Contractors and bigger potato growers keep asking us for a way to kill weeds and potato haulm without herbicide. I'd like an electric weeder that a tractor carries: it wets the leaves with a conductive liquid, then sends current through them. It should work 9 m wide, with the boom ready to grow to 12 m later, and have 108 kW of output from a 400 V on-board supply. At 6 km/h the leaves need at least 5 seconds between wetting and current. Carry 600 litres, spray up to 200 l/ha, and let the nozzles be set from 0.5 to 1.3 m high.

Fields are rough, wet and dusty. Strips under a metre wide must each follow the ground 100 mm up and down, and the boom mustn't copy 4° of tractor roll. A post caught at the boom's end mustn't wreck it. No voltage unless the boom is down and the tractor rolls forward; any stop button kills it. For the road, one driver folds everything without tools to 3 m wide and 4 m high. The rear load stays under 3.5 t, and it must park on its own feet within ISO 4254-1's 400 kPa.

The tractor has 180 kW, a 1,000 rpm PTO (1 3/4 inch, 20 splines), 180 bar oil and 12 V. Rear hitch is category 3: 36.6 mm lower pins, 965 mm span, 31.75 mm top pin 685 mm higher. The front is category 2: 28 mm, 825 mm, 25.5 mm and 610 mm. The rear tyres start 230 mm ahead of the rear lower pins. We'll sell 25 a year as a premium machine, so reliability counts before price, but big tooling won't pay. We're an ordinary farm-machinery works with fabrication, machining, assembly and finishing, and suppliers for castings, plastics, composites, hydraulics and electronics.

---

## Five seconds decide the layout

At 6 km/h, or 1.67 m/s, five seconds are 8.3 m. No spray bar on a rear implement can lead its own electrodes by that much, so I split the machine: sprayer on the front hitch, generator and electrodes behind. The nozzles stand 9.2 m ahead of the first electrode bar, which gives 5.5 s.

The split also helps the axles. The rear unit, estimated at 2.7 t with its centre 2.4 m behind the rear axle, pulls with 6.5 t·m. The full sprayer, 1.1 t at 5.3 m, gives back 5.8.

| Choice | Taken | Alternative, and why it loses |
|---|---|---|
| Ground contact | 12 hinged hoods at 750 mm pitch | One rigid electrode bar per wing bridges every hollow |
| High voltage | 12 converters of 9 kW | With one common supply, the wettest plants take most of the current |
| Folding | Boom lifted, then a Z beside the cabinet | A one-piece wing is 3.7 m long: upright it passes 4 m, forward it hits the tyres |
| Lift | Ram with 2:1 ropes | A direct ram of 1,980 mm stroke is about 2,200 closed, but the carriage beam starts 1,080 above ground |
| Roll | Pendulum with dampers | A boom fixed to the mast moves its tip 314 mm at 4° |

## Getting 108 kW to the leaves

With 15 % losses the PTO delivers about 127 kW, or 1.2 kNm at 1,000 rpm. The bought shaft takes 1.5 kNm and has a slip clutch. A 1:1.5 gearbox turns a four-pole, 145 kVA alternator at 1,500 rpm. Its 209 A passes a breaker and two contactors to the converters, which make 2 to 5 kV.

Each converter has its own finned sink. Twelve sinks at 360 W warm 0.9 m³/s of air by 4 K. A bay floor keeps the alternator's air out of that stream.

## Hoods that ride on the soil

Each hood slides on two polypropylene runners and hangs on a 390 mm laminate ladder. Both materials insulate, so the live combs need no separate insulators towards the steel boom. Phenolic laminate tracks easily, though, so wet and muddy ladders have to be tested at 5 kV. Two rows of spring tongues stand 630 mm apart, and the current runs between them through plants and soil. Comb, busbar and cable lug are clamped on metal insert nuts, because plastic under contact pressure creeps.

From its working angle of 34° a wing ladder can drop 173 mm; the middle two drop 137 mm, to stay clear of the mast. The upper stops allow 349 mm. Sealed spherical roller bearings accept welded hangers that aren't quite in line.

## Why the boom rises before it folds

In work the hoods and skirts reach 1.6 m behind the boom. Folded like that, the machine would be about 5 m wide. Lifted by 1,980 mm they hang down, with about 0.9 m left under the skirts. The inner wing then swings forward beside the cabinet, the outer one folds back along it, and the boom is let down 62 mm until shoes on the wings lie in catches on the masts.

- **Lift:** the moving parts weigh about 0.9 t, so the 80 mm ram needs 17.7 kN, or 35 bar. At 180 bar the carriage gets 45 kN.
- **Inner fold:** the 63/35 ram's shortest lever is 178 mm. Opening, the weaker way, it gives 38.8 kN × 0.178 m = 6.9 kNm. A wing of about 265 kg, centred 1.7 m out, needs 0.8 kNm on a 10° slope.
- **Outer fold:** one ram can't turn a simple lever 180°, so it pulls a two-link toggle. At the folded end it still has 22.6 kN × 57 mm = 1.3 kNm.
- **Snag:** a 120 bar shock valve lets the outer wing fold back at 23.6 kN × 68 mm = 1.6 kNm, or 0.7 kN at the tip. That bends the inner wing's two chords at the root to about 100 MPa; S355 yields at 355. But the hoods trail 14 mm apart, so the outer wing's first hood meets its inner neighbour after about 1° of this fold.
- **Pendulum pin:** about 800 kg at 2 g acts 51 mm from the carriage: 15.7 kN × 51 mm / 12,200 mm³ = 66 MPa. That is with the boom open and its weight in the truss's middle plane. The hoods hang further back, and folding carries the wings' weight forward; the wear pads 420 mm lower must take those moments, which is to be tested.

Before folding, a coned bolt drops into a V-shaped fork and squares the boom to the mast. Its mouth takes 55 mm each way; the full swing moves it 41.

## Frame and hitch

With its centre about 1.26 m behind the pins, the rear unit pulls the top link with 97 kN at 2 g. I size for 104 kN. On the 1,100 mm bearer that is 28.6 kNm, or about 205 MPa in its 150 × 100 × 8 section. If the unit comes out at 3.0 t, my upper estimate, the pull is 108 kN and the stress about 215 MPa, still well under 355. Fatigue at the lugs' welds in its middle has yet to be worked out. Side stays lead the pull down to the masts.

## The sprayer

Eighteen nozzles at 500 mm cover 9 m. At 6 km/h, 1.1 l/min each gives 220 l/ha. The boom slides on two masts by a hand winch: 1.2 kN × 32.5 mm / (4 × 150 mm) is 65 N at the crank before friction. The wings fold by rams. The tips are held by a disc spring and give way rearward.

## Making 25 a year

The tank needs a mould and the skirts a steel-rule die; most other shapes come from sawn tube and cut plate.

| Pieces | Material | Process, and what it asks |
|---|---|---|
| Frame, mast, boom | S355 | Sawn tube, laser-cut lugs, welded, powder-coated; rivet nuts where walls are too thin for threads |
| Cabinet skins | DC01 | Laser-cut; doors, side panels and roof have folded edges for stiffness |
| Hinge pins | 42CrMo4 | Turned, hardened, ground; circlip grooves |
| Mast slides | Acetal | Milled; shims of 1 to 10 mm take up weld scatter and wear |
| Ladders | Phenolic laminate | Routed, with rounded inner corners |
| Decks, runners, bars | Polypropylene | Cut from sheet, hot-gas welded |
| Tongue combs | Spring steel 301 | Laser-cut, folded, brushed: burrs would cut and spark |
| Skirts, curtains | EPDM | Die- or laser-cut |
| Heat sinks | 6063-T6 | Sawn extrusion, tapped |
| Tank | HDPE | Rotationally moulded; even wall, large radii |
| Sprayer frame and boom | S355, S235 | Welded, galvanised; closed tubes need vents |
| Spray lines | Stainless 304 | Drilled tube, screwed on after galvanising |

Bought: generator set, PTO shaft, rams, locks, bearings, energy chain, switchgear, fans, pump, nozzles and winch.

## Leads that move two metres

High-voltage trunks, signals and oil share one energy chain, with dividers between them. At each root hinge the leads hang in loops; hoses bow behind the elbow, so they stay slack through the fold.

The safety relay gets the stop buttons, boom height, fold switches, wheel speed and radar direction directly, past every processor. It drops both converter permits first, then the contactors. Voltage is blocked above 150 mm of lift.

## Assembly and service

1. Weld and coat the frame; hang the doors.
2. Slide in the generator through the open back, then switchgear, fans and air hood.
3. Build the converters into a rack on the bench and slide it in.
4. Wire and close the cabinet; fit ram, carriage and ropes.
5. Hang centre section, wings and hoods; lay the boom's cables and hoses.
6. Build the sprayer, hitch both units, test the interlocks.

Doors reach the generator, and the front hatch reaches the switchgear.

## Check against the brief

- **9 m wide:** met, 12 × 750 mm. Neighbouring combs leave 14 mm gaps.
- **Ready for 12 m:** prepared on the electrode boom, with tip hinge lugs and parked rams, but the load on its wings, rams and the rear hitch has to be worked out; missed for the spray boom, which has no place for extensions. It needs exchange tips 1.5 m longer, with three more nozzles each; their hinges and springs and the load on the wings have to be worked out. For the road the driver must swing these tips back along the wings by hand, or they'd bar the cab steps. Sixteen hoods also need sixteen converters. The rack holds only twelve, so it must grow, and more power than 108 kW needs a bigger generator.
- **108 kW, 400 V:** met by rating; output to be tested.
- **5 s:** met, 5.5 s.
- **600 l, 200 l/ha:** met, about 695 l beside the clean-water pot, and 220 l/ha.
- **Nozzles 0.5 to 1.3 m:** met, 0.42 to 1.48 m.
- **100 mm ground following:** met on level ground, 137 mm down at the worst hoods. On a cross slope the outermost keep 100 mm only up to (173 − 100) / 4,125, or 1.0°; for more, the boom needs a slope trim, which has to be designed.
- **4° roll:** the electrode boom swings 5° each way; how much roll its dampers and pads pass on is to be tested. Missed for the spray boom: held square to its masts, it moves its outer nozzles 4,250 mm × sin 4° = 296 mm, and needs a pendulum too. On cross slopes above 2.4° the lowest hoods reach their stops; how far their weight then turns the boom is to be tested.
- **Snag at the end:** missed. The spray tips and the outer wings' steelwork give way, but the hoods at the elbow press on each other after about 1°. The inner wings don't give way. The outer wings' ladders need mounts that let go when the hoods press on each other, and leads that unplug after the fold switches have cut the voltage; the release loads have to be worked out and tested against a post, and the driver will have to refit the hoods.
- **Voltage interlocks:** provided, except against a raised hitch; to be tested. Both height sensors read the carriage or its ram against the mast, so the safety relay must get the hitch's position as well.
- **Road width 3 m:** missed by 0.44 m, because the tractor's dual wheels are 3.44 m wide. The rear unit is 2.93 m, and the sprayer's warning boards span 2.983 m; 10 mm further out on each side, they'd be 3 mm too wide. The tractor must run on single rear tyres rated for the load. The inner ones alone are 2.24 m across, so there is room for wider ones, but in potatoes they must fit between the ridges; whether such tyres bear the load is to be checked.
- **Road height 4 m:** met, 3.48 m over the energy chain, and 3.92 m with the hitch right up.
- **One driver, no tools:** provided; to be tested. Four hoods have no partner to rest against, so the driver straps them by hand.
- **Rear load 3.5 t:** estimated at 2.7 to 3.0 t; to be weighed.
- **Parking, 400 kPa:** met by estimate; at 3.0 t a rear pad, 200 mm square, carries up to 11.5 kN, which is 290 kPa. Under the full sprayer a rear sole, 130 mm square, carries about 3.2 kN, or 190 kPa.
- **Hitches and PTO:** met, with pins, spans, heights and splines as given. The PTO takes 127 of the 180 kW; rams and controls are specified for 180 bar and 12 V.
- **Wet and dust:** gaskets and filter mats provided; to be tested.
- **Price:** not costed.

Two more points are open. The boom may be set on the ground only while rolling forward, so that the hoods trail; please tell us whether your customers can work that way. And the lift ram's head has no guide, so its stability with a jammed carriage needs a test. If it buckled, the boom would drop, so a relief valve in the lift line must keep the push below what the extended rod bears; its setting, above the 35 bar that lifting takes, has to be worked out, and so has a return line for its oil, because the ram has only one hose. The valve also costs reserve force.

The model that follows doesn't have these changes yet. We won't release it until the hoods can let go, a raised hitch cuts the voltage, the spray boom stops copying the roll, the slope trim is settled, the lift ram is safe from buckling, the road width is within 3 m and both booms, with their hinges and rams, and the rear hitch are known to bear the 12 m width. The extensions and longer tips themselves can wait until you want the 12 m boom.

design.py (build123d, millimetres) builds the pieces and their assembly, and ends with product, the parts list, where each made piece names the folder of its shop programs. Its other words: bodies: what moves as one, the first standing still; joins: how the copies of a body hold; joints: a tree, each at 0 in the pose drawn; stops: copies that meet at the end of a range; loops: pins that close a linkage; couples: gears, screws, belts and cables; rolls: how it runs on the floor; cables: drawn only; order: each copy with the way it comes from, and how far; show: about six seconds of the product at work; along: threaded on before the wire is fixed; carries: the load of its use; yearly: how many are made in a year; spec: the ratings, loads, sizes and flows of such a product; drives: what moves each axis; tools: tool points with their payload; unit: two parts of one bought reducer or screw. Part 1 of 6:

FILE: design.py
"""Electric weeder and haulm killer: electrode boom and power cabinet behind a tractor, sprayer in front.
x runs to the machine's right, y forward, z up; the origin is on the ground under the middle of the electrode boom."""
import math
from contextlib import contextmanager
from functools import cache

from build123d import *

# ---------------------------------------------------------------- stock sections: width, height, wall
BEAM, POST, RAIL, CHANNEL = (100, 100, 5), (100, 100, 4), (50, 100, 3), (160, 60, 8)
T80, T80L, T80X60, T60X80, T50X100 = (80, 80, 5), (80, 80, 4), (80, 60, 4), (60, 80, 4), (50, 100, 5)
T150X100 = (150, 100, 8)
T60, T60L, T40H, T40, T30, T25 = (60, 60, 4), (60, 60, 3), (40, 40, 4), (40, 40, 3), (30, 30, 2), (25, 25, 3)
SHEET, VENT = 2, 10  # the cabinet's skin; vent and drain holes in hollow sections
PITCH = {3: 0.5, 5: 0.8, 6: 1, 8: 1.25, 10: 1.5, 12: 1.75, 16: 2, 20: 2.5}
CLEAR = {3: 3.4, 5: 5.5, 6: 6.6, 8: 9, 10: 11, 12: 13.5, 16: 17.5}
PIN_PLAY, LUG_PLAY = 0.1, 0.3  # off a pin's size; on a cut hole's size
EDGE_BREAK = 0.3  # the chamfer on cut edges that a hand meets
CIRCLIP = {20: (19, 1.3, 1.2), 25: (23.9, 1.3, 1.2), 30: (28.6, 1.6, 1.5), 50: (47, 2.15, 2)}  # DIN 471: groove, its width, thickness
CIRCLIP_FORM = {20: (2.6, 4, 3.6, 2), 25: (3, 4.4, 4.2, 2), 30: (3.5, 5, 4.2, 2), 50: (5.1, 6.9, 6.3, 2.5)}  # back, lugs, gap, plier holes
PRESS, BUSH_PRESS = 0.04, 0.06  # interference of bearings, and of bushes
RIVET_NUT = {6: (9, 12, 5, 11.5), 8: (11, 14, 7.5, 15.5), 10: (13, 16, 8, 18), 12: (16, 19, 10, 22)}  # as set: hole, head, depth of the thread's start and end
FOAM, FOAM_SEAT = 6, 4  # gaskets: free, and squeezed to their stops

# ---------------------------------------------------------------- frame, mast and cabinet
CAB_X, CAB_REAR, CAB_FRONT, FLOOR, ROOF = 650, 400, 1720, 730, 3088
POST_X, MAST_Y, FRONT_POST_Y, BASE_Z = CAB_X - 50, CAB_REAR - 50, CAB_FRONT - 50, FLOOR - 50
OPENING = CAB_FRONT - 100 - CAB_REAR
OPENING_Y = CAB_REAR + OPENING / 2
MAST_FOOT, RAIL_FOOT, MAST_TOP = 330, 430, 3300
GUIDE_Y = MAST_Y - 50 - CHANNEL[0] / 2
MID_Z, TOP_Z = 2390, ROOF - 50
SHELF_Z = MID_Z + 50
PANEL_SCREWS, PANEL_SCREW_DROP = (-570, 0, 570), 23
PANEL_Z, PANEL = (MID_Z + TOP_Z) / 2, (1266, 660)
LOUVRE_PLATE, LOUVRE_WINDOW, LOUVRE_Y = (480, 540), (440, 500), (-245, 340)
LOUVRE, LOUVRE_GRID, LOUVRE_PITCH = (66, 12, 6), (5, 19), (84, 25)
HANDLE_Y, HANDLE_Z, HANDLE_SPAN = (-530, 48), -110, 132
DOOR_W, DOOR_H, DOOR_GAP, DOOR_FOLD, SIDE_FOLD = 615, 1598, 6, 18, 25
JAMB, JAMB_T, DOOR_SEAL = 20, 3, 10  # the frame behind a door, and its foam, which the door squeezes to 7
LATCH_GRIP = SIDE_FOLD + JAMB_T
DOOR_Y, DOOR_Z = CAB_REAR + DOOR_GAP + DOOR_W / 2, (FLOOR + MID_Z - 50) / 2
SIDE_W = OPENING - DOOR_W - 2 * DOOR_GAP
VENT_AT, VENT_HOLE = (0, 595), 250
STOP_AT, KEY_AT, LATCH_AT = (-95, -45), (-80, 65), (262, 100)
DOOR_HINGE_Z, DOOR_HINGE_D, DOOR_SWING = (1230, 2100), 16, 110
DOOR_LOOP_Z, EARTH_LOOP_Z = 1400, 1780  # a door's switch leads and its earth lead hang down so far, in loops that let it open
SIDE_Y = CAB_REAR + OPENING - SIDE_W / 2
NAME_PLATE, NAME_PLATE_Z, REAR_PLATES_AT = (360, 340), 1570, (-300, 2620)
NAME_RIVETS = [(i * (NAME_PLATE[0] / 2 - 18), j * (NAME_PLATE[1] / 2 - 18)) for i in (-1, 1) for j in (-1, 1)]
PANEL_RIVETS, RAIL_HOLE = [(i * 170, 1225) for i in (-1, 1)], (2000, 12)  # from the side panel's middle, and height; height and size
WALL_SCREWS, WALL_Z = (-515, 0, 515), (FLOOR + SHEET + 50, MID_Z, TOP_Z)
WALL_Y, WALL_JAMB, WALL_JAMB_T, RIB_X = CAB_REAR - FOAM_SEAT, (498, POST_X), 5, 20  # the rear wall's inside; the strips that it laps; its rib
WALL_SIDE_Z = [WALL_Z[0] + k * (MID_Z - WALL_Z[0]) / 6 for k in range(1, 6)] + [PANEL_Z]
SHELF_W, SHELF_T, SHELF_SCREW_X = 984, 5, 480
STAY_X, STAY_Z = POST_X - 15, 890
FANS = [(x, y) for x in (-180, 180) for y in (780, 1365)]
FAN, FAN_HOLE, KERB_T, FAN_SCREWS = (300, 370), 250, 6, [(i * 120, j * 155) for i in (-1, 1) for j in (-1, 1)]
HATCH, HATCH_Z, HATCH_FRAME, HATCH_RIM, HATCH_SEAT, HATCH_SEAL = (800, 420), 2050, 6, 32, 45, 9
HATCH_CORNER, HATCH_CUT, HATCH_HANDLE_Z = 60, (110, 90), 120
BOX_X, BOX_Z, BOX, BOX_DEPTH, CAP_LIP = 290, 2190, (380, 1760), 115, 25
BOX_POSTS = [(BOX_X + x, BOX_Z + z) for x in (-140, 140) for z in (-800, 780)]
REAR_LOUVRE_AT, WINDOW_Z, SPIGOT = (-260, 1460), 2100, 12
CATCH_Z, CATCH_H, CATCH_REACH, CATCH_ARM, CATCH_BARB, CATCH_NECK, CATCH_BOSS = 2985, 270, 555, 45, (460, 75), 188, 150
CATCH_SCREWS, SLING_HOLE = [(y, z) for y in (-27, 27) for z in (90, 252)], (MAST_TOP - 28, 24)
JACK, JACK_TRAVEL, JACK_PAD, OUTRIGGER = (70, 400), 250, 200, 300  # across and long; 11.5 kN on a rear pad are 290 kPa, of the 400 that ISO 4254-1 allows
PROBE_X, DOWN_SWITCH_X, WORK_LIFT = 300, 400, 150  # above this lift the high voltage is cut

# Category 3 hitch, ISO 730: pins 36.6 and 31.75, shoulder span 965, clevis 72.5, mast height 685
HITCH_Y, HITCH_Z, HITCH_MAST, HITCH_SPAN, HITCH_BALL, CLEVIS = 1850, 640, 685, 965, 45, 72.5
LOWER_PIN, TOP_PIN, TOP_BALL = 36.6, 31.75, 51
LINK_ROOT_Y, LINK_ROOT_Z = 2750, 560

# ---------------------------------------------------------------- generator and converters
GEN_Y, GEN_Z, GEAR_CENTRES, GEAR_RATIO = 1310, 1140, 225, 1.5
PTO_Z, PTO_D, PTO_JOINT_Y, PTO_TRACTOR = GEN_Z - GEAR_CENTRES, 44.5, 1780, (0, 2480, 880)
NOSE_D, NOSE_Y, NOSE_HOLE = 120, GEN_Y + 265, 200  # the gearbox reaches through the floor of the guard, which is let into the front wall
GUARD_D, GUARD_FLOOR, KEY_HOLE = 340, NOSE_Y - 15, 22
PTO_TUBE = (95, 440)  # from its cross, where each half's tube begins and ends: the shaft closes to 535, runs at 685 to 720, and needs 90 to leave its stub
PTO_GUARD = [(i * 150, j * 150) for i in (-1, 1) for j in (-1, 1)]
MOUNT_X, MOUNT_Y, MOUNT_H = 280, (700, 1180), 45
GEAR_PLATE_Z, GEAR_PLATE_Y, GEAR_PLATE_T = HATCH_Z, CAB_FRONT - 220, 6
SWITCHGEAR = [("Main breaker", -262, 280), ("Contactor", -145, 200), ("Contactor", -28, 200), ("Fuse distributor", 136, 280), ("Insulation monitor", 266, 120),
              ("Frame voltage monitor", 320, 120), ("Earth bar", -338, 280)]  # x, screw span
SINK, SINK_BASE, SINK_FINS, SINK_FOOT = (300, 85, 450), 16, 24, 110
CHEEK_SHEET, CHEEK_SCREW_Z = 3, (40, 410)
MODULE_X, MODULE_Y = 330, [520 + 185 * k for k in range(6)]
MODULES = [(x, y) for x in (-MODULE_X, MODULE_X) for y in MODULE_Y]
COIL_Z, COIL_SPAN, BRIDGE_Z, BRIDGE_SPAN = 110, 260, 320, 150
DRIVER_BOARD, DRIVER_HOLES = (120, 80), [(x, y) for x in (-54, 54) for y in (-34, 34)]
MAIN_BOARD, MAIN_HOLES = (160, 110), [(x, y) for x in (-74, 74) for y in (-49, 49)]
MAIN_BOARD_Z, RELAY_SPAN, PCB = 1900, 110, 1.6
BOX_UNITS = {"Safety relay": (340, 1680), "Valve relay": (180, 1680), "Lowering relay": (260, 1480), "Lift encoder": (-70, 1000)}
DRIVER_PLUGS = {"in": (-32, 30), "out": (32, 30), "bridge": (0, -30)}
MAIN_PLUGS = {"tractor": (-55, 38), "converters": (-28, 38), "boom": (1, 38), "encoder": (28, 38), "monitor": (50, 38), "relay": (50, -38)}
SWITCH_SIZES = {"Main breaker": (105, 3), "Contactor": (105, 3), "Fuse distributor": (200, 12), "Insulation monitor": (45, 3), "Frame voltage monitor": (45, 3),
                "Safety relay": (90, 6), "Valve relay": (60, 3), "Lowering relay": (45, 3)}  # width, poles
SHELF_WINDOWS, INLET, INLET_LANES = (-380, 0, 360), (340, 1500), (-27, -9, 9, 27)
# Two air streams, parted by the bay floor. The roof fans draw 0.9 m3/s through the upper louvres, past the transformers, under the shelf and up the shrouded fins: 13 K on
# a sink at 360 W. The alternator's own fan draws 0.45 m3/s through the door, front and rear vents, past the gearbox (5 K), and blows down two ducts through the floor.
BAY_WINDOW, FEED_LANES, PAIR_LANES = (260, 50, 10), (45, 63), (84, 106)
AIR_HOOD, HOOD_SPACER, SINK_SEAL = (2 * CAB_X - 70, OPENING - 16), 70, 30
AIR_HOOD_Z = TOP_Z - 50 - HOOD_SPACER - SHEET
BLOW_OUT, BLOW_OUT_Y, DUCT_SEAL = (80, 290), -66, 15  # the alternator's outlets, and their middle from its flange
DUCT_X, DUCT, DUCT_T, GRILLE = 335, (200, 480, 590), 1.5, (8, 13)  # the floor's slots: width and pitch
FRONT_VENTS = [(i * 370, 1050) for i in (-1, 1)]
HV_LANES, SIGNAL_LANES, OIL_LANES = (-87, -29), (12, 29, 46), (75, 99)  # in the energy chain, with dividers between the kinds
TRUNK_D, SUPPLY_D, LEAD_D = 32, 12, 10
TRUNK_WINDOW, CONTROL_WINDOW, INLET_WINDOW = (260, 80, 20), (340, 90, 20), (80, 40, 10)
LEAD_HOLES = [(BOX_UNITS["Lift encoder"][0] - 100 - 30 * k, BOX_UNITS["Lift encoder"][1] + 15 - 30 * k) for k in range(4)]  # for the encoder's two leads, the lock valve's and the switch's

# ---------------------------------------------------------------- carriage and pendulum
LIFT, SWING = 1980, 5
PAD, PAD_SCREW, PAD_PLAY, PAD_WEAR, PAD_SINK = (120, 60, 10), 40, 0.7, 2.4, 16  # the play, on each side, takes up the scatter of the pads' stock and of the welded frame
KEEPER_T, LOCK_D, LOCK_HOLE, LOCK_TRAVEL = 15, 20, 20.5, 25
CARRIAGE_REAR = 40 + PAD_PLAY + PAD[2]
SHEAVE, SHEAVE_R, SHEAVE_X, SHEAVE_Z, ROPE_D = (200, 28, 30), 92, 80, 2220, 10  # outside, width and bore; radius of the rope's middle
CARRIAGE_Y, RAM_Y = CARRIAGE_REAR + 40, CARRIAGE_REAR + 40 + SHEAVE_R
ROPE_GUARD_R, ROPE_GUARD_T, GUARD_PLATE_T = SHEAVE[0] / 2 + 3, 4, 6  # a third of the rope's diameter off the rims
PIVOT_Z, PIVOT_D, SWAY_Z = 1080, 50, 660
CHEEK_X, CHEEK_T, SLIDE_Z = CAB_X + 2, 12, (690, 1230)
SLIDE, SLIDE_SCREW, SLIDE_CORNER, SLIDE_BEVEL, SHIM_T = (120, CHANNEL[0] - 2 * CHANNEL[2] - 2, 48.5), 35, 10, 6, 5
RAIL_STOP_Z = SLIDE_Z[1] + SLIDE[0] / 2 + LIFT + 8  # the head of a screw keeps the carriage in its rails
RAM_FOOT_Z, STEADY_T, YOKE = MAST_FOOT + 50, 20, (120, 60, 50)
ROPE_GUARD_X = (YOKE[0] / 2 - GUARD_PLATE_T, SHEAVE_X + SHEAVE[1] / 2)
TERMINAL, LOCK_SCREW, LOCK_FLANGE = (22, 90, 70), 27, 6  # a rope's end: its sleeve across and long, and its thread
SPINE_W, BUFFER_D = 120, 70
CENTRING_D, CENTRING_TIP, CENTRING_TRAVEL, CENTRING_SCREW, CENTRING_FLANGE, CENTRING_LENGTH = 30, 10, 80, 42, 8, 145
CENTRING_Y, CENTRING_Z = -96, SWAY_Z - 25  # the pendulum lock's axis, and the face that it stands on
FORK_T, FORK_TOP, FORK_MOUTH, FORK_ANGLE, FORK_RIB_X = 20, 65, 55, 38, 32  # half the mouth, and half the angle of its V; the full swing moves it by 41
BUFFER_X = (SPINE_W + BUFFER_D) / 2 / math.cos(math.radians(SWING)) + (PIVOT_Z - SWAY_Z) * math.tan(math.radians(SWING))
DAMPER_X, INNER_POST_X, SMALL_LUG = 430, 560, 45
CHAIN_X, CHAIN_W, CHAIN_T, CHAIN_PITCH, CHAIN_BEND, CHAIN_SCREW = -250, 260, 80, 90, 20, 90
CHAIN_LINKS, CHAIN_RISE, CHAIN_ARCH = 24, 3, 180 // CHAIN_BEND  # links in all, links before the arch, pins in the arch
CHAIN_START = (200, 2000)  # y and z of the fixed end's pin
CHAIN_END = (CHAIN_START[0] - CHAIN_PITCH / math.tan(math.radians(CHAIN_BEND / 2)), CHAIN_START[1] - (CHAIN_LINKS - 2 * CHAIN_RISE - CHAIN_ARCH + 1) * CHAIN_PITCH)
CHAIN_FOOT, DOUBLER_T = 90, 6  # from an end pin down to its bracket's screws; the plate behind the fixed end
BLOCK_SCREWS, MANIFOLD_Z, TRUNK_Z = (960, 1210), 2150, 1780

# ---------------------------------------------------------------- electrode boom, right half
CHORD_Z, CENTRE_TOP, CENTRE_END = 550, 1230, 770
CHORD_TOP = CHORD_Z + 30
ROOT, INNER_END, OUTER_ROOT, TIP = 800, 2230, 2270, 4500  # without the two 1.5 m extensions of the 12 m boom
RIDGE_Z, RIDGE_SLOPE = 1205, 4.5  # the top chord's middle at the root
ROOT_HINGE, ELBOW_HINGE = (815, 120), (2250, -160)
ROOT_KNUCKLES, ELBOW_KNUCKLES, KNUCKLE_GRIP = (635, 1105), (570, 1020), 71
FOLD_Z, FOLD_BASE, LEVER_R, LEVER_ANGLE = 830, (60, -170), 260, -125
TOGGLE_Z, TOGGLE_LINK, TOGGLE_LUG, STRUT_X = 677, 230, (30, 70), 1360
TOGGLE_T, TOGGLE_BUSH, TOGGLE_WEB = 15, (25, 28), (100, 70, 40)  # a link's web: its middle from the pivot, its length, and its tenons
TOGGLE_LAYERS = (23, 38.5)  # pairs of plates each side of the ram's eye, so that every pin is in double shear
TOGGLE_GRIPS = [2 * z + TOGGLE_T for z in TOGGLE_LAYERS]
BRACE_Z = (625, 1010)
LATTICE = [(2990, 2540), (3050, 3450), (3950, 3510), (4010, 4380)]  # x at the bottom and at the top chord
PARKED_X, TIP_LUG_Z = 3780, (620, 860)
BOARD, BOARD_Y, BOARD_Z, BOARD_SCREW = 423, -55, 937, 120  # DIN 11030
SOCKET_X = {"centre": (-280, 280), "inner": (1500, 1780), "outer": (2480, 3490, 4300)}
CLAMP_X = {"inner": (1150, 1800), "outer": (2600, 3100, 4100)}
NUMBER_PLATE, NUMBER_PLATE_AT = (520, 110), (-170, 355)
NUMBER_SCREWS = (-200, 200)
BEACON_X, RADAR_X, LAMP_Z, SWITCH_Z = 2150, 3670, 1200, 900
RADAR_HEAD, RADAR_TILT, SCALLOP = (45, 150), 35, (2860, 260, 30)  # ahead of and above the chord; a hollow in the outer cover: x, length, depth
SHOE_X, SHOE_DROP = ROOT_HINGE[0] + MAST_Y - ROOT_HINGE[1], 24  # where the folded wing crosses its catch
SHOE_L = CAB_X + 10 + CATCH_BARB[0] - sum(ROOT_HINGE) - 30 - 5  # it ends 5 short of the catch's barb
REST_X, REST_T, TONGUE_T, REST_GAP = ROOT + 40, 25, 20, 1
TONGUE_X = 2 * ELBOW_HINGE[0] - REST_X
RAMP, RAMP_START, REST_NOSE, TONGUE_NOSE = 10, 20, 40, 120  # degrees; from the lock's axis. Together the two ramps pick up a wing that hangs 22 low
CABLE_ARM_X, CABLE_ARM_Z, CABLE_ARM_T = (712, ROOT + 4), 1192, 6  # on the centre section and on the wing
LOOP_TIE, LOOP_Z, LOOP_PITCH = (-300, 1130), 770, 15  # y and z of the outermost lead's ties; the bottom of the hanging loops

# ---------------------------------------------------------------- applicators
HOOD_PITCH, HOOD_W = 750, 736
HOOD_X = {"centre": (-375, 375), "inner": (1125, 1875), "outer": (2625, 3375, 4125)}
LADDER_Y, LADDER_Z, LADDER_L, LADDER_T, LADDER_X, FOOT_X = -65, 490, 390, 25, 265, 335
DECK_Z, DECK_T, DECK_NOSE, DECK_L, EAR = 250, 6, 110, 960, 24
LADDER_DIP = math.degrees(math.asin((LADDER_Z - DECK_Z - EAR) / LADDER_L))
FOOT_Y = LADDER_Y - LADDER_L * math.cos(math.radians(LADDER_DIP))
BEARING = (25, 52, 23)  # bore, outside, width
HANGER_T, HANGER_LIP, HANGER_NOSE, COVER_SCREW_Z = 25, 46, 100, 492
HANGER_X = LADDER_X + HANGER_T / 2
STOP_GAP = LADDER_T / 2 + 8  # from a ladder's middle plane to the middle of a stop screw's head
LADDER_HIGHEST, LADDER_LOWEST, CENTRE_LOWEST = -20, 86, 65  # degrees under the horizontal; the wings' ladders stop short of plumb, the two in the middle clear of the mast
FLOAT = 3  # a ladder and its hood are located on their left, and have so much room each way on their right
RUNNER_T, RUNNER_PLAY = 20, 1  # between the ladder and the head of the hood's left bolt
RUNNER_X = FOOT_X + (RUNNER_T + RUNNER_PLAY) / 2
BAR, BAR_SCREW, INSERT_D = (2 * RUNNER_X - RUNNER_T, 80, 20), 270, 12
POLE_Y, POLE_Z = (-20, -650), 204  # the rear faces of the two electrode bars, from the hood's pivot
DECK_HOLE = (150, 70, 20)  # for a lead: from the middle, behind its bar, and across
DECK_PANEL, DECK_PANELS, DECK_GROOVE = (270, 240, 40), [(x, y) for x in (-165, 165) for y in (-100, -390, -680)], (12, 1.5)
TONGUES, TONGUE_PITCH, TONGUE_GAP, TONGUE_TIP = 12, 55, 8, 70
SKIRT_L, SKIRT_DIP, SKIRT_CORNER, RUBBER = 400, 30, 5, 4
COVER_Z, CURTAIN_Z = (460, 705), (280, 520)
COVER_FLOAT = 6  # a cover grows and shrinks so far each way under its washers
CURTAIN_BRACKET, CURTAIN_BOLT_Z = (60, 120, 6), (435, 385)
STRAPPED, REEL_AT, STRAP_EYE = (1, 6, 7, 12), (62, 494), (-360, -225, 16)  # the hoods without a partner when folded; the bolt of their strap's reel; the hole for its hook

# ---------------------------------------------------------------- front sprayer
SPRAY_Y, SPRAY_MAST_Y, SPRAY_MAST_X, SPRAY_BASE, SPRAY_TOP = 8785, 8725, 380, 530, 2600
SPRAY_REAR_Y, BAND_Z, BAND_X, BAND_FRONT = 8010, 1400, 550, 8625
BEARER_Y, TANK_Z, PUMP_X, REGULATOR_X, COCK_X = (8170, 8470), 630, 150, 200, -180
KNEE_T, SPRAY_FOOT, SPRAY_FEET_Y, SOLE = 12, 62, (8030, 8650), (130, 8)
KNEE_HOLES = [(-40, 330), (-60, -50), (380, -40)]  # they hold a knee plate down while its edges are broken
# Category 2 hitch, ISO 730: pins 28 and 25.5, shoulder span 825, clevis 65, mast height 610
FRONT_HITCH_Y, FRONT_HITCH_Z, FRONT_MAST, FRONT_SPAN, FRONT_PIN, FRONT_TOP_PIN, FRONT_CLEVIS = 7905, 580, 610, 825, 28, 25.5, 65
TANK_Y = (SPRAY_REAR_Y + BAND_FRONT) / 2
TANK_LOW, TANK_HIGH, TANK_TOP, TANK_WALL, FILLER = (1050, 560), (1110, 620), 1885, 8, (300, 250)
TANK_STRAP, TANK_STRAP_BEND = (3, 50, 0.5), 6  # thick, wide and the edges' radius; radius of a bend's middle
TANK_WAIST, PORT_D, RINSE_DEPTH = BAND_Z + 30 - TANK_Z, 32, 260
GAUGE, GAUGE_FOOT = (-360, -TANK_HIGH[1] / 2, 1155), (-125, -TANK_LOW[1] / 2, 85)  # the sight tube has its own two ports, apart from the suction line
GAUGE_D, GAUGE_PORT_D = 12, 20
OUTLET, RETURN = (0, 0, 0), (-125, -TANK_HIGH[1] / 2, 1070)  # in the middle of the floor, and high in the rear wall
SPRAY_Z, SPRAY_CENTRE_TOP, SLEEVE_Z, LINER_FLANGE = 1270, 1600, (1240, 2180), 5
SPRAY_POST_X, SPRAY_END, SPRAY_ROOT, SPRAY_WING_END, SPRAY_TIP = 900, 1380, 1430, 3830, 4600
SPRAY_RIDGE_Z, SPRAY_SLOPE, SPRAY_LUG = 1495, 1.5, (45, 40)
SPRAY_KNUCKLES, SPRAY_RAM_Z, SPRAY_LEVER = (1310, 1555), 1382, 92
SPRAY_ROOT_TOP, SPRAY_RIB_END, SPRAY_PAD_X = SPRAY_KNUCKLES[1] + 15, 4500, 2740
ZIGZAG, ZIGZAG_D = (1540, 1970, 2400, 2840, 3270, 3700), 16
NOZZLE_PITCH, LINE_Z, SPRAY_BOARD = 500, 1190, (1280, 1790)
LINE_HOLE, LINE_INLET, LINE_SCREW, DISC = 7, 40, 38, 2.5  # for nozzles and hose; its place; a hanger's screw over the line; a disc spring as pressed
WINCH_X, WINCH_AXIS, WINCH_DRUM = 100, (-82, -190), 60  # the drum lies behind and under its screws
WINCH_RATIO, WINCH_CENTRES, WINCH_CRANK = 4, 80, 150
MAST_BAR_T = 10  # the bar that carries the winch
MAST_BAR_AT = (0, SPRAY_MAST_Y - 30 - MAST_BAR_T, SPRAY_TOP - 30)  # the middle of its rear face
ROPE_EYE = (WINCH_X, SPRAY_Y - 20 - SPRAY_LUG[1], SPRAY_CENTRE_TOP + SPRAY_LUG[0])
LINES = {"centre": (-1370, 1370), "wing": (1440, 3820), "tip": (3890, 4590)}

# ---------------------------------------------------------------- tractor
REAR_AXLE, FRONT_AXLE = (2980, 900), (6030, 670)  # y, and height, which is the tyre's radius
TRACK, DUAL_TRACK, REAR_RIM, FRONT_RIM = 950, 1550, 640, 520
CONSOLE, CABLE_FLAP_Z = (390, 3980, 2150), 1600  # where the driver's right hand lies; the opening under the rear window

# ---------------------------------------------------------------- rams: bore, rod, stroke, closed length, pin, width of the eyes
# Each fold ends where its piston bottoms, so no ram stalls against the frame; the screwed rod eye sets the open wing in line.
LIFT_RAM = (80, 50, LIFT // 2, 1210, 30, 50)
FOLD_RAM, TOGGLE_RAM, SMALL_RAM, DAMPER = (63, 35, 369, 610, 30, 38), (50, 30, 326, 561, 25, 30), (40, 25, 182, 422, 20, 30), (32, 16, 120, 385, 20, 30)

X, Y, Z = Vector(1, 0, 0), Vector(0, 1, 0), Vector(0, 0, 1)
S355, S235, DC01, PIN_STEEL, STAINLESS = "structural steel S355", "mild steel S235", "steel DC01", "alloy steel 42CrMo4", "stainless steel 304"
GREY, BLACK, ZINC, WHITE, RED_RUBBER = "#d5d9dc paint", "#1c1d20 paint", "zinc steel", "#f2f3f4 plastic", "#d9505a plastic"
CUT = Mode.SUBTRACT


# ================================================================ features and stock
def sin(a):
    return math.sin(math.radians(a))


def cos(a):
    return math.cos(math.radians(a))


def tan(a):
    return math.tan(math.radians(a))


def slope(a):
    """The direction in the boom's plane that rises a degrees to the right."""
    return Vector(cos(a), 0, sin(a))


def span(a, b):
    """Middle, angle and length of a member between points (x, z)."""
    return ((a[0] + b[0]) / 2, (a[1] + b[1]) / 2), math.degrees(math.atan2(b[1] - a[1], b[0] - a[0])), math.dist(a, b)


def block(x, y, z, r=0, about=None, mode=Mode.ADD):
    """A box between the pairs x, y and z; r rounds all its edges, or those along one axis."""
    solid = Solid.make_box(x[1] - x[0], y[1] - y[0], z[1] - z[0], Plane((x[0], y[0], z[0])))
    add(solid.fillet(r, solid.edges().filter_by(about) if about else solid.edges()) if r else solid, mode=mode)


def rod(d, a, b, mode=Mode.ADD):
    """A round bar from point a to point b."""
    a, b = Vector(a), Vector(b)
    add(Solid.make_cylinder(d / 2, (b - a).length, Plane(a, z_dir=b - a)), mode=mode)


def drill(d, depth, spots, along):
    add([Solid.make_cylinder(d / 2, depth, Plane(p, z_dir=along)) for p in spots], mode=CUT)


def tap(d, depth, spots, along):
    """Blind threads, with the core hole three pitches deeper."""
    drill(round(d - PITCH[d], 1), depth + 3 * PITCH[d], spots, along)
    drill(d, depth, spots, along)


def turned(profile, axis=Axis.Z, mode=Mode.ADD):
    """Revolves points (radius, height) about z, or (radius, y) about y."""
    revolve(Face(Wire.make_polygon([(r, 0, h) if axis == Axis.Z else (r, h, 0) for r, h in profile])), axis, mode=mode)


def outline(points):
    """A face, counter-clockwise through corners (x, y) and round circles (x, y, r); a negative r is a hollow."""
    rings = [(Vector(p[0], p[1]), p[2] if len(p) > 2 else 0) for p in points]
    runs = []
    for (a, ra), (b, rb) in zip(rings, rings[1:] + rings[:1]):
        way = (b - a).normalized().rotate(Axis.Z, math.degrees(math.asin((ra - rb) / (b - a).length)))
        runs.append((a + way.cross(Z) * ra, b + way.cross(Z) * rb, way))
    edges = []
    for (a, b, way), (c, _, _) in zip(runs, runs[1:] + runs[:1]):
        edges.append(Edge.make_line(a, b))
        if (c - b).length > 1e-6:
            edges.append(Edge.make_tangent_arc(b, way, c))
    return Face(Wire(edges))


def oblong(w, h, r=0, at=(0, 0)):
    return [(at[0] + i * (w / 2 - r), at[1] + j * (h / 2 - r), r) for i, j in ((-1, -1), (1, -1), (1, 1), (-1, 1))]


def prism(points, plane, start, end, mode=Mode.ADD):
    extrude(plane.offset(start) * outline(points), amount=end - start, dir=plane.z_dir, mode=mode)


def sector(inner, outer, angles, z, mode=Mode.ADD):
    """A piece of a ring about z."""
    face = Face(Wire.make_polygon([(inner, 0, z[0]), (outer, 0, z[0]), (outer, 0, z[1]), (inner, 0, z[1])]))
    revolve(face.rotate(Axis.Z, angles[0]), Axis.Z, angles[1] - angles[0], mode=mode)


def plate(t, points, holes=(), windows=()):
    """Flat stock about z = 0, with holes (x, y, d) and windows."""
    with BuildPart() as part:
        with BuildSketch():
            add(outline(points))
            if holes or windows:
                add([Face(Wire.make_circle(d / 2, Plane((x, y, 0)))) for x, y, d in holes] + [outline(window) for window in windows], mode=CUT)
        extrude(amount=t / 2, both=True)
    return part.part


def seat(x, offset, size):
    """The countersunk hole for a rivet nut: a tube's wall is too thin for a thread."""
    return x, offset, *RIVET_NUT[size][:2]


def tube(section, length, start=0, end=0, top=(), side=()):
    """Hollow section along x, about its middle. start, end: its cuts, leaning to +x at the top; top, side: holes (x, offset, d, countersink) in the +z and the -y wall."""
    w, h, wall = section
    holes = [((x, y, h / 2), -Z, *sizes) for x, y, *sizes in top] + [((x, -w / 2, z), Y, *sizes) for x, z, *sizes in side]
    with BuildPart() as part:
        with BuildSketch(Plane.YZ):
            RectangleRounded(w, h, 2 * wall)
            RectangleRounded(w - 2 * wall, h - 2 * wall, wall, mode=CUT)
        extrude(amount=length / 2 + 2 * h, both=True)
        split(bisect_by=Plane((-length / 2, 0, 0), z_dir=slope(-start)), keep=Keep.TOP)
        split(bisect_by=Plane((length / 2, 0, 0), z_dir=slope(-end)), keep=Keep.BOTTOM)
        for mouth, way, d, *sink in holes:
            drill(d, wall + 2, [mouth], way)
            for head in sink:
                add(Solid.make_cone(head / 2, d / 2, (head - d) / 2, Plane(mouth, z_dir=way)), mode=CUT)
    return part.part


def vents(length, back=25):
    """Zinc and air get in and out of a hollow section that is welded shut."""
    return [(i * (length / 2 - back), 0, VENT) for i in (-1, 1)]


def frame(t, outside, inside):
    """A flat ring about z = 0, between two oblongs."""
    return plate(t, oblong(*outside), windows=[oblong(*inside)])


def folded(points, t, r, width):
    """Sheet folded along x: its middle runs through points (y, z), with inside radius r."""
    with BuildPart() as part:
        with BuildSketch(Plane.YZ):
            with BuildLine():
                FilletPolyline(*points, radius=r + t / 2)
            trace(line_width=t)
        extrude(amount=width / 2, both=True)
    return part.part


def tray(w, h, depth, ends=True, t=SHEET):
    """A panel w x h over all with its outside on z = 0, and edges folded toward -z: the two sides, and the two ends."""
    with BuildPart() as part:
        for span, width, turn in [(w, h - 4 * t - 2 if ends else h, 90)] + [(h, w - 4 * t - 2, 0)] * ends:
            reach = span / 2 - t / 2
            add(folded([(-reach, -depth), (-reach, -t / 2), (reach, -t / 2), (reach, -depth)], t, t, width).rotate(Axis.Z, turn))
    return part.part


def grooved_pin(d, grip):
    """A headed pin from z = 0 down, with its circlip groove just past the grip."""
    groove, wide, _ = CIRCLIP[d]
    r, edge = (d - PIN_PLAY) / 2, -grip - 0.5
    with BuildPart() as part:
        turned([(0, 5), (d / 2 + 3, 5), (d / 2 + 4, 4), (d / 2 + 4, 0), (r, 0), (r, edge), (groove / 2, edge), (groove / 2, edge - wide),
                (r, edge - wide), (r, edge - 5), (r - 1, edge - 6), (0, edge - 6)])
    return part.part


def ring(inside, outside, height):
    with BuildPart() as part:
        turned([(inside / 2, 0), (outside / 2, 0), (outside / 2, height), (inside / 2, height)])
    return part.part


def screw(d, length, kind):
    """ISO 4762 cap, ISO 7380 button, ISO 10642 countersunk and ISO 4017 hexagon heads."""
    head, key = {3: (5.5, 2.5), 5: (8.5, 4), 6: (10, 5), 8: (13, 6), 10: (16, 8), 12: (18, 10), 16: (24, 14), 20: (30, 17)}[d]
    shank = [(0, -length), (d / 2, -length)]
    top = {"cap": d, "button": 0.55 * d, "sunk": 0, "hex": 0.625 * d}[kind]
    with BuildPart() as part:
        turned(shank + {"cap": [(d / 2, 0), (head / 2, 0), (head / 2, d)], "button": [(d / 2, 0), (0.875 * d, 0), (0.875 * d, 0.12 * d), (0.45 * d, top)],
                        "sunk": [(d / 2, -0.62 * d), (1.12 * d, 0)], "hex": [(d / 2, 0)]}[kind] + [(0, 0 if kind == "hex" else top)])
        with BuildSketch(Plane.XY.offset(top)):
            RegularPolygon((head if kind == "hex" else key if kind == "cap" else key - 1) / 2, 6, major_radius=False)
        extrude(amount=-top if kind == "hex" else -0.45 * d, mode=Mode.ADD if kind == "hex" else CUT)
    return part.part


def nut(d, flats, height):
    with BuildPart() as part:
        with BuildSketch():
            RegularPolygon(flats / 2, 6, major_radius=False)
        extrude(amount=0.75 * height)
        rod(0.9 * flats, (0, 0, 0), (0, 0, height))
        drill(d, height, [(0, 0, 0)], Z)
    return part.part


PIECES = {}


def title(make):
    return make.__name__[5:].replace("_", " ").capitalize()


def made(material, finish, **more):
    """Enters a piece that the shop makes in the list of pieces."""
    def enter(make):
        PIECES[title(make)] = {"folder": make.__name__[5:], "material": material, "finish": finish, **more}
        return cache(make)
    return enter


def bought(name, finish=None, grams=None, material=None, **more):
    """Enters a standard part, or a part of a unit that is sold as such."""
    def enter(make):
        PIECES[title(make)] = {"bought": name, **{k: v for k, v in dict(finish=finish, grams=grams, material=material).items() if v}, **more}
        return cache(make)
    return enter


def thread(d, a, b, male=False):
    return {"male": male, "d": d, "pitch": PITCH[d], "from": list(a), "to": list(b)}


def stud(d, length):
    return [thread(d, (0, 0, 0), (0, 0, -length), True)]


# ================================================================ hitch frame and mast
@made(S355, GREY)
def make_base_rail():
    return tube(BEAM, OPENING)


@made(S355, GREY)
def make_cross_beam():
    return tube(BEAM, 2 * CAB_X - 200, side=[seat(DOWN_SWITCH_X, 0, 8)])


@made(S355, GREY)
def make_hitch_beam():
    return tube(BEAM, 2 * CAB_X, top=[seat(PROBE_X, 0, 10)])


@made(S355, GREY)
def make_top_link_bearer():  # the top link pulls its middle with 104 kN at 2 g
    return tube(T150X100, 2 * CAB_X - 200)


def stay_span():
    return span((CAB_REAR, STAY_Z), (CAB_FRONT - 100, HITCH_Z + HITCH_MAST))


@made(S355, GREY)
def make_side_stay():  # leads the top link's pull to the foot of the mast
    _, angle, length = stay_span()
    return tube(T60L, length, angle, angle)


@made(S355, GREY)
def make_generator_bearer():
    return tube(BEAM, 2 * CAB_X - 200, top=[seat(x, 0, 12) for x in (-MOUNT_X, MOUNT_X)])


@made(S355, GREY)
def make_mast_post():
    middle = (MAST_TOP + MAST_FOOT) / 2
    with BuildPart() as post:
        add(tube(BEAM, MAST_TOP - MAST_FOOT, top=[seat(CATCH_Z + z - middle, y, 10) for y, z in CATCH_SCREWS]))
        drill(SLING_HOLE[1], BEAM[1], [(SLING_HOLE[0] - middle, 0, BEAM[1] / 2)], -Z)
    return post.part


@made(S355, GREY)
def make_mast_rail():
    w, h, wall = CHANNEL
    with BuildPart() as rail:
        with BuildSketch(Plane.YZ):
            Rectangle(w, h, align=(Align.CENTER, Align.MIN))
            with Locations((0, wall)):
                Rectangle(w - 2 * wall, h, align=(Align.CENTER, Align.MIN), mode=CUT)
        extrude(amount=(MAST_TOP - RAIL_FOOT) / 2, both=True)
        drill(10, wall, [(RAIL_STOP_Z - (MAST_TOP + RAIL_FOOT) / 2, 0, wall)], -Z)
        drill(RAIL_HOLE[1], wall, [(RAIL_HOLE[0] - (MAST_TOP + RAIL_FOOT) / 2, 0, wall)], -Z)
    return rail.part


@made(S355, GREY)
def make_jack_outrigger():  # carries a rear jack outside the carriage's way
    return tube(POST, OUTRIGGER)


@made(S355, GREY)
def make_front_post():
    return tube(POST, ROOF - FLOOR)


@made(S355, GREY)
def make_side_rail():
    return tube(RAIL, OPENING, side=[(x, PANEL_SCREW_DROP, RIVET_NUT[6][0]) for x in PANEL_SCREWS])


@made(S355, GREY)
def make_cross_rail():
    return tube(RAIL, 2 * CAB_X - 100, top=[seat(x, 0, 6) for x in (-SHELF_SCREW_X, SHELF_SCREW_X)], side=[(x, 0, RIVET_NUT[6][0]) for x in WALL_SCREWS])


def wall_jamb(low, high, notch=()):
    """Laps the mast between two cross rails, and carries the rear wall's screws and seal."""
    inner, outer = WALL_JAMB
    return plate(WALL_JAMB_T, [(inner, low), (outer, low), *notch, (outer, high), (inner, high)], [(WALL_SCREWS[2], z, RIVET_NUT[6][0]) for z in WALL_SIDE_Z if low < z < high])


@made(S235, GREY)
def make_lower_wall_jamb():  # notched round the side stay
    x, low, high = STAY_X - T60L[0] / 2 - 1, STAY_Z - 33, STAY_Z + 35
    return wall_jamb(WALL_Z[0] + 50, MID_Z - 50, [(POST_X, low), (x, low), (x, high), (POST_X, high)])


@made(S235, GREY)
def make_upper_wall_jamb():
    return wall_jamb(MID_Z + 50, TOP_Z - 50)


@made(S355, GREY)
def make_lower_hitch_lug():  # wraps under the front beam
    back, low = CAB_FRONT - HITCH_Y, FLOOR - 100 - HITCH_Z
    return plate(20, [(back - 85, low), (back - 85, low - 35), (0, 0, 55), (back, low + 92), (back, low)], [(0, 0, LOWER_PIN + 0.6)])


@made(S355, GREY)
def make_top_hitch_lug():
    back = CAB_FRONT - HITCH_Y
    return plate(20, [(back, 34), (back, -34), (0, 0, 45)], [(0, 0, TOP_PIN + 0.55)])


@made(S355, GREY)
def make_ram_foot_lug():
    back = MAST_Y - 50 - RAM_Y
    return plate(15, [(back, -50), (back + 85, -50), (back + 85, -80), (back - 10, -95), (0, 0, 42), (back, 42)][::-1], [(0, 0, 30 + LUG_PLAY)])


@made(S355, GREY)
def make_ram_steady():
    """Holds the lift ram upright and anchors both ropes; the ram's valve passes through its notch."""
    back, r = MAST_Y - 50 - RAM_Y, LIFT_RAM[0] / 2 + 6.5
    with BuildPart() as steady:
        add(plate(STEADY_T, [(-62, -38), (62, -38), (120, 50), (120, back), (-120, back), (-120, 50)], [(i * SHEAVE_X, SHEAVE_R, CLEAR[16]) for i in (-1, 1)]))
        drill(2 * r, STEADY_T, [(0, 0, STEADY_T / 2)], -Z)
        block((-16, 16), (0, r + 24), (-STEADY_T, STEADY_T), 6, Axis.Z, CUT)
    return steady.part


@made(S355, "#f4d214 paint")
def make_catch_foot():
    half = [(22, 0), (22, 66), (36, 74, 8), (36, CATCH_H - 8, 8)]
    return plate(10, half + [(-p[0], *p[1:]) for p in half[::-1]], [(y, z, CLEAR[10]) for y, z in CATCH_SCREWS])


@made(S355, "#f4d214 paint")
def make_wing_catch():
    """At full lift the folding wing passes over the barb; then the boom is let down, and the wing's shoe lies on the arm behind it."""
    (barb, top), arm = CATCH_BARB, CATCH_ARM
    return plate(20, [(0, 5), (CATCH_REACH, 5), (barb + 15, top), (barb, top), (barb, arm), (280, arm), (135, CATCH_NECK), (0, CATCH_NECK)],
                 windows=[[(40, 57, 12), (175, 57, 12), (40, 130, 12)]])


@made(S355, "#f4d214 paint")
def make_catch_boss():
    return tube(T40H, CATCH_BOSS)


# ================================================================ cabinet
@made(DC01, GREY)
def make_floor_sheet():  # slotted under the alternator's ducts; the key for the PTO shaft's clamp bolt comes up through it
    rows = [GEN_Y + BLOW_OUT_Y + k * GRILLE[1] for k in range(-17, 18)]
    slots = [oblong(DUCT[0] - 24, GRILLE[0], 0, (i * (DUCT_X + DUCT[0] / 2), y - OPENING_Y)) for i in (-1, 1) for y in rows if abs(y - MOUNT_Y[1]) > BEAM[0] / 2]
    holes = [(x, y - OPENING_Y, CLEAR[12]) for x in (-MOUNT_X, MOUNT_X) for y in MOUNT_Y] + [(CLAMP_AT[0], CLAMP_Y - OPENING_Y, KEY_HOLE)]
    return plate(SHEET, oblong(2 * CAB_X - 104, OPENING - 2, 3), holes, slots)


@made(DC01, GREY)
def make_duct_channel():
    return tray(DUCT[1], DUCT[2] - 2 * DUCT_T, DUCT[0] - DUCT_T, ends=False, t=DUCT_T)


@made(DC01, GREY)
def make_duct_face():  # closes the channel's side and top; the alternator blows in through its window
    top = DUCT[2] - DUCT_T / 2
    with BuildPart() as face:
        add(folded([(0, DUCT_T / 2), (top, DUCT_T / 2), (top, DUCT[0])], DUCT_T, DUCT_T, DUCT[1]))
        prism(oblong(*BLOW_OUT, 5, (0, GEN_Z - FLOOR - SHEET)), Plane.XY, 0, DUCT_T, CUT)
    return face.part


@made(DC01, GREY)
def make_bay_floor():  # under the shelf's joists: it keeps the alternator's air from the converters
    half = [(POST_X - 1, CAB_REAR + 6), (POST_X - 1, CAB_FRONT - 100), (POST_X - 50, CAB_FRONT - 100), (POST_X - 50, CAB_FRONT - 1)]
    return plate(SHEET, half + [(-x, y) for x, y in half[::-1]], windows=[oblong(*BAY_WINDOW, (0, OPENING_Y + y)) for y in SHELF_WINDOWS])


def fin_window(x, y):
    """Over or under the fins of a converter."""
    return oblong(SINK[0] - 20, 60, 5, (x, y - OPENING_Y - (SINK[1] + SINK_BASE) / 2))


def rack_screws():
    return [(i * SHELF_SCREW_X, j * (OPENING / 2 - 25)) for i in (-1, 1) for j in (-1, 1)]


@made("aluminium 5052-H32", "aluminium")
def make_air_hood():  # its rim lies under the top rails, so that the fans draw through the fins only
    with BuildPart() as hood:
        add(tray(*AIR_HOOD, HOOD_SPACER + SHEET))
        for window in [fin_window(x, y) for x, y in MODULES] + [oblong(*INLET_WINDOW, (0, SHELF_WINDOWS[2]))]:
            prism(window, Plane.XY, -SHEET, 0, CUT)
        drill(CLEAR[6], SHEET, [(x, y, 0) for x, y in rack_screws()], -Z)
    return hood.part


@made("aluminium 5052-H32", "aluminium")
def make_fin_shroud():  # bonded on the fins' tips
    return plate(1, oblong(SINK[0] - 1, SINK[2] - 1, 2))


@made(DC01, GREY)
def make_front_wall():
    holes = [(0, PTO_Z, GUARD_D + 2)] + [(x, PTO_Z + z, CLEAR[6]) for x, z in PTO_GUARD] + [(x, HATCH_Z + z, 8) for x, z in hatch_screws()]
    windows = [oblong(*INLET_WINDOW, INLET), oblong(130, 72, 2, (0, HITCH_Z + HITCH_MAST)), hatch_outline(HATCH_SEAT, HATCH_Z)]
    windows += [oblong(VENT_HOLE, VENT_HOLE, 2, spot) for spot in FRONT_VENTS]
    return plate(SHEET, oblong(2 * CAB_X - 30, ROOF - FLOOR, 3, (0, (ROOF + FLOOR) / 2)), holes, windows)


def hatch_screws():
    x, y = HATCH[0] / 2 - HATCH_RIM / 2, HATCH[1] / 2 - HATCH_RIM / 2
    return [(-x, 0), (x, 0)] + [(u, j * y) for u in (-220, 220) for j in (-1, 1)]


def hatch_outline(rim, z=0):
    """So far inside the frame's edge; its upper right corner is cut off."""
    x, y = HATCH[0] / 2 - HATCH_CORNER, HATCH[1] / 2 - HATCH_CORNER
    return [(u, z + v, HATCH_CORNER - rim) for u, v in ((-x, -y), (x, -y), (x, y - HATCH_CUT[1]), (x - HATCH_CUT[0], y), (-x, y))]


@made(S235, GREY)
def make_hatch_frame():
    return plate(HATCH_FRAME, hatch_outline(0), [(x, y, 6) for x, y in hatch_screws()], [hatch_outline(HATCH_RIM)])


@made(DC01, GREY)
def make_hatch():
    return plate(SHEET, hatch_outline(5), [(x, y, CLEAR[6]) for x, y in hatch_screws() + [(i * HANDLE_SPAN / 2, HATCH_HANDLE_Z) for i in (-1, 1)]])


def rear_wall_fittings():
    """Where the controller board's standoffs and the nuts for relay and encoder are pressed in."""
    return [(BOX_X + x, MAIN_BOARD_Z + z) for x, z in MAIN_HOLES], [(x, z + j * RELAY_SPAN / 2) for x, z in BOX_UNITS.values() for j in (-1, 1)]

def chain_posts():
    return [(CHAIN_X + i * CHAIN_SCREW, CHAIN_START[1] - CHAIN_FOOT) for i in (-1, 1)]


def manifold_screws():
    return [MANIFOLD_Z + z - sum(BLOCK_SCREWS) / 2 for z in BLOCK_SCREWS]


def wall_screws():
    return [(x, z) for x in WALL_SCREWS for z in WALL_Z] + [(x, z) for x in WALL_SCREWS[::2] for z in WALL_SIDE_Z]


@made(DC01, GREY)
def make_rear_wall():
    standoffs, nuts = rear_wall_fittings()
    holes = [(x, z, CLEAR[6]) for x, z in wall_screws()] + [(x, z, 4.2) for x, z in standoffs] + [(x, z, 8.75) for x, z in nuts]
    holes += [(x, z, SPIGOT + 0.2) for x, z in BOX_POSTS + chain_posts()] + [(CHAIN_X, z, CLEAR[8]) for z in manifold_screws()] + [(x, z, 12) for x, z in LEAD_HOLES]
    windows = [oblong(*LOUVRE_WINDOW, 5, REAR_LOUVRE_AT), oblong(*TRUNK_WINDOW, (CHAIN_X, TRUNK_Z)), oblong(*CONTROL_WINDOW, (BOX_X, WINDOW_Z))]
    return plate(SHEET, oblong(2 * CAB_X - 204, ROOF - FLOOR - 2, 3, (0, (ROOF + FLOOR) / 2 + 1)), holes, windows)


@made(S235, GREY)
def make_wall_rib():
    return tube(T40, MID_Z - WALL_Z[0] - 120)


@made(DC01, GREY)
def make_roof():
    """Its eave stands out over the rear wall, between the masts."""
    length, middle = CAB_FRONT + SHEET - CAB_REAR, (CAB_FRONT + SHEET + CAB_REAR) / 2
    with BuildPart() as roof:
        add(tray(2 * CAB_X + 8, length, 28, ends=False))
        block((102 - CAB_X, CAB_X - 102), (-length / 2 - 25, -length / 2), (-SHEET, 0))
        drill(FAN_HOLE, SHEET, [(x, y - middle, 0) for x, y in FANS], -Z)
        drill(CLEAR[6], SHEET, [(x + u, y - middle + v, 0) for x, y in FANS for u, v in FAN_SCREWS], -Z)
    return roof.part


@made(S235, GREY)
def make_fan_kerb():  # seal-welded on: it stiffens the roof, and lifts the fan's gasket out of the water
    return plate(KERB_T, oblong(*FAN, 8), [(0, 0, FAN_HOLE)] + [(x, y, CLEAR[6]) for x, y in FAN_SCREWS])


@made(DC01, GREY)
def make_side_panel():
    with BuildPart() as panel:
        add(tray(SIDE_W, MID_Z - 50 - FLOOR, SIDE_FOLD))
        drill(5, SHEET, [(x, NAME_PLATE_Z - DOOR_Z + y, 0) for x, y in NAME_RIVETS] + [(x, z - DOOR_Z, 0) for x, z in PANEL_RIVETS], -Z)
    return panel.part


def doorway(rim):
    return DOOR_W + 2 * (DOOR_GAP - rim), DOOR_H + 2 * (DOOR_GAP - rim), 5


@made(S235, GREY)
def make_door_jamb():
    """Carries the door's seal, takes the latch's cam, and laps behind the side panel."""
    w, h, _ = doorway(0)
    return plate(JAMB_T, oblong(w + 12, h, 0, (6, 0)), windows=[oblong(*doorway(JAMB))])


@made(DC01, GREY)
def make_right_door():
    with BuildPart() as door:
        add(tray(DOOR_W, DOOR_H, DOOR_FOLD))
        prism(oblong(VENT_HOLE, VENT_HOLE, 2, VENT_AT), Plane.XY, -SHEET, 0, CUT)
        drill(22.3, SHEET, [(*p, 0) for p in (STOP_AT, KEY_AT, LATCH_AT)], -Z)
    return door.part


@made(DC01, GREY)
def make_left_door():
    with BuildPart() as door:
        add(make_right_door())
        mirror(about=Plane.XZ, mode=Mode.REPLACE)
    return door.part


@made(S235, GREY)
def make_door_stop():
    """From the hinge's axis: the open door lies against its slanting edge."""
    along, off = Vector(sin(DOOR_SWING), cos(DOOR_SWING)), Vector(-cos(DOOR_SWING), sin(DOOR_SWING)) * 10
    near, far = off + along * 22, off + along * 70
    return plate(8, [(-10, -12), (-10, -70), (far.X, far.Y - 15), (far.X, far.Y), (near.X, near.Y), (12, -12)])


@made(DC01, GREY)
def make_upper_panel():
    holes = [(y, j * (TOP_Z - PANEL_SCREW_DROP - PANEL_Z), CLEAR[6]) for y in PANEL_SCREWS for j in (-1, 1)]
    holes += [(y, HANDLE_Z + j * HANDLE_SPAN / 2, CLEAR[6]) for y in HANDLE_Y for j in (-1, 1)]
    return plate(SHEET, oblong(*PANEL, 6), holes, [oblong(*LOUVRE_WINDOW, 5, (y, 0)) for y in LOUVRE_Y])


@made(DC01, GREY)
def make_louvre_plate():
    """Hoods toward +z, open toward -y."""
    (l, w, h), t = LOUVRE, 1
    with BuildPart() as hood:
        prism([(-w / 2, 0), (w / 2, 0), (-w / 2, h)], Plane.YZ, -l / 2, l / 2)
        prism([(-l / 2, 0), (l / 2, 0), (l / 2 - h, h), (h - l / 2, h)], Plane.XZ, -w, w, Mode.INTERSECT)
    with BuildPart() as part:
        with BuildSketch():
            Rectangle(*LOUVRE_PLATE)
        extrude(amount=-t)
        spots = GridLocations(*LOUVRE_PITCH, *LOUVRE_GRID).local_locations
        add([hood.part.solid().moved(p) for p in spots], clean=False)
        add([hood.part.solid().moved(p * Location((0, 0, -t))) for p in spots], clean=False, mode=CUT)
    return part.part


@made("aluminium 5052-H32", "#17456e paint")
def make_name_plate():
    return plate(SHEET, oblong(*NAME_PLATE, 10), [(x, y, 5) for x, y in NAME_RIVETS])


@made("aluminium 5052-H32", "#1668a0 paint")
def make_rear_plate():
    return plate(1, oblong(330, 350, 10))


@made(DC01, GREY)
def make_control_cover():
    with BuildPart() as cover:
        add(tray(*BOX, BOX_DEPTH - FOAM_SEAT))
        drill(CLEAR[6], SHEET, [(x - BOX_X, z - BOX_Z, 0) for x, z in BOX_POSTS], -Z)
    return cover.part


@made(DC01, GREY)
def make_cover_cap():
    """Spot-welded over the control cover's top; its lip sheds the rain."""
    return folded([(-CAP_LIP, SHEET / 2), (SHEET / 2, SHEET / 2), (SHEET / 2, 10 - BOX_DEPTH)], SHEET, SHEET, BOX[0])


def tapped_post(d, length, size, depth, spigot=SHEET):
    """Its spigot is plug-welded in a hole."""
    with BuildPart() as post:
        turned([(0, -spigot), (SPIGOT / 2, -spigot), (SPIGOT / 2, 0), (d / 2, 0), (d / 2, length - 1), (d / 2 - 1, length), (0, length)])
        tap(size, depth, [(0, 0, length)], -Z)
    return post.part


@made(S235, GREY)
def make_cover_post():
    return tapped_post(25, BOX_DEPTH - SHEET, 6, 15)


@made(S235, GREY)
def make_chain_post():
    return tapped_post(30, WALL_Y - SHEET - CHAIN_START[0] - CHAIN_T / 2, 10, 20, SHEET + DOUBLER_T)


@made(S235, GREY)
def make_chain_doubler():  # leads the energy chain's weight to the wall's rib and jamb
    left, right = 6 - WALL_JAMB[0] - CHAIN_X, RIB_X - T40[0] / 2 - CHAIN_X
    return plate(DOUBLER_T, oblong(right - left, 170, 10, ((left + right) / 2, 10)), [(i * CHAIN_SCREW, 0, SPIGOT + 0.2) for i in (-1, 1)])


@made(S235, GREY)
def make_switchgear_plate():  # its flanges reach forward to the posts, and the switchgear between them faces the hatch
    with BuildPart() as part:
        add(tray(2 * CAB_X - 200, 360, CAB_FRONT - 20 - GEAR_PLATE_Y + GEAR_PLATE_T, ends=False, t=GEAR_PLATE_T))
        drill(6, GEAR_PLATE_T, [(x, j * span / 2, 0) for _, x, span in SWITCHGEAR for j in (-1, 1)], -Z)
    return part.part


@made(S235, ZINC)
def make_module_shelf():  # air rises through the slots into the fins
    holes = [(x + i * SINK_FOOT, y - OPENING_Y - SINK_BASE / 2, CLEAR[6]) for x, y in MODULES for i in (-1, 1)]
    holes += [(x, y, CLEAR[6]) for x, y in rack_screws()]
    slots = [fin_window(x, y) for x, y in MODULES] + [oblong(240, 130, 20, (0, y + 25)) for y in SHELF_WINDOWS]
    return plate(SHELF_T, oblong(SHELF_W, OPENING - 6, 5), holes, slots)


def sink_profile():
    w, h, _ = SINK
    step = (w - 3) / (SINK_FINS - 1)
    fins = [p for k in range(SINK_FINS) for x in [-w / 2 + k * step] for p in ((x, -SINK_BASE), (x, -h), (x + 3, -h), (x + 3, -SINK_BASE))]
    return [(-w / 2, 0)] + fins[1:-1] + [(w / 2, 0)]


@made("aluminium 6063-T6", "aluminium")
def make_heat_sink():
    with BuildPart() as sink:
        prism(sink_profile(), Plane.XY, 0, SINK[2])
        tap(6, 13, [(i * SINK_FOOT, -SINK_BASE / 2, 0) for i in (-1, 1)], Z)
        for i in (-1, 1):
            tap(6, 15, [(i * SINK[0] / 2, -SINK_BASE / 2, z) for z in CHEEK_SCREW_Z], -i * X)
        tap(6, 11.5, [(i * span / 2, 0, z) for span, z in ((COIL_SPAN, COIL_Z), (BRIDGE_SPAN, BRIDGE_Z)) for i in (-1, 1)], -Y)
    return sink.part


@made(S235, ZINC)
def make_rack_cheek():  # ties a row of six converters, top and bottom, into one stiff block
    first, last, middle = MODULE_Y[0], MODULE_Y[-1], SINK[2] / 2
    windows = [oblong(b - a - 36, 290, 15, ((a + b) / 2, middle)) for a, b in zip(MODULE_Y, MODULE_Y[1:])]
    return plate(CHEEK_SHEET, oblong(last - first + 36, SINK[2] - 30, 8, ((first + last) / 2, middle)), [(y, z, CLEAR[6]) for y in MODULE_Y for z in CHEEK_SCREW_Z], windows)


def circuit_board(size, holes):
    with BuildPart() as board:
        prism(oblong(*size), Plane.XY, 0, PCB)
        drill(3.2, PCB, [(x, y, 0) for x, y in holes], Z)
    return board.part


@made("FR4", "green plastic")
def make_driver_board():
    return circuit_board(DRIVER_BOARD, DRIVER_HOLES)


@made("FR4", "green plastic")
def make_controller_board():
    return circuit_board(MAIN_BOARD, MAIN_HOLES)


# ================================================================ carriage
def pad_holes(places):
    return [(x + i * PAD_SCREW, 0, 5) for x in places for i in (-1, 1)]


def lock_holes():
    return [(0, 0, LOCK_HOLE)] + [(0, j * LOCK_SCREW, 8) for j in (-1, 1)]


@made(S355, BLACK)
def make_pivot_beam():
    """A rope's terminal passes its top, and is screwed through its bottom."""
    length = CHEEK_X - T80[0] / 2
    x = SHEAVE_X - T80[0] / 2 - length / 2
    with BuildPart() as beam:
        add(tube(T80, length, top=[(x, 0, TERMINAL[0] + 1)]))
        drill(CLEAR[16], T80[2], [(x, 0, -T80[1] / 2)], Z)
    return beam.part
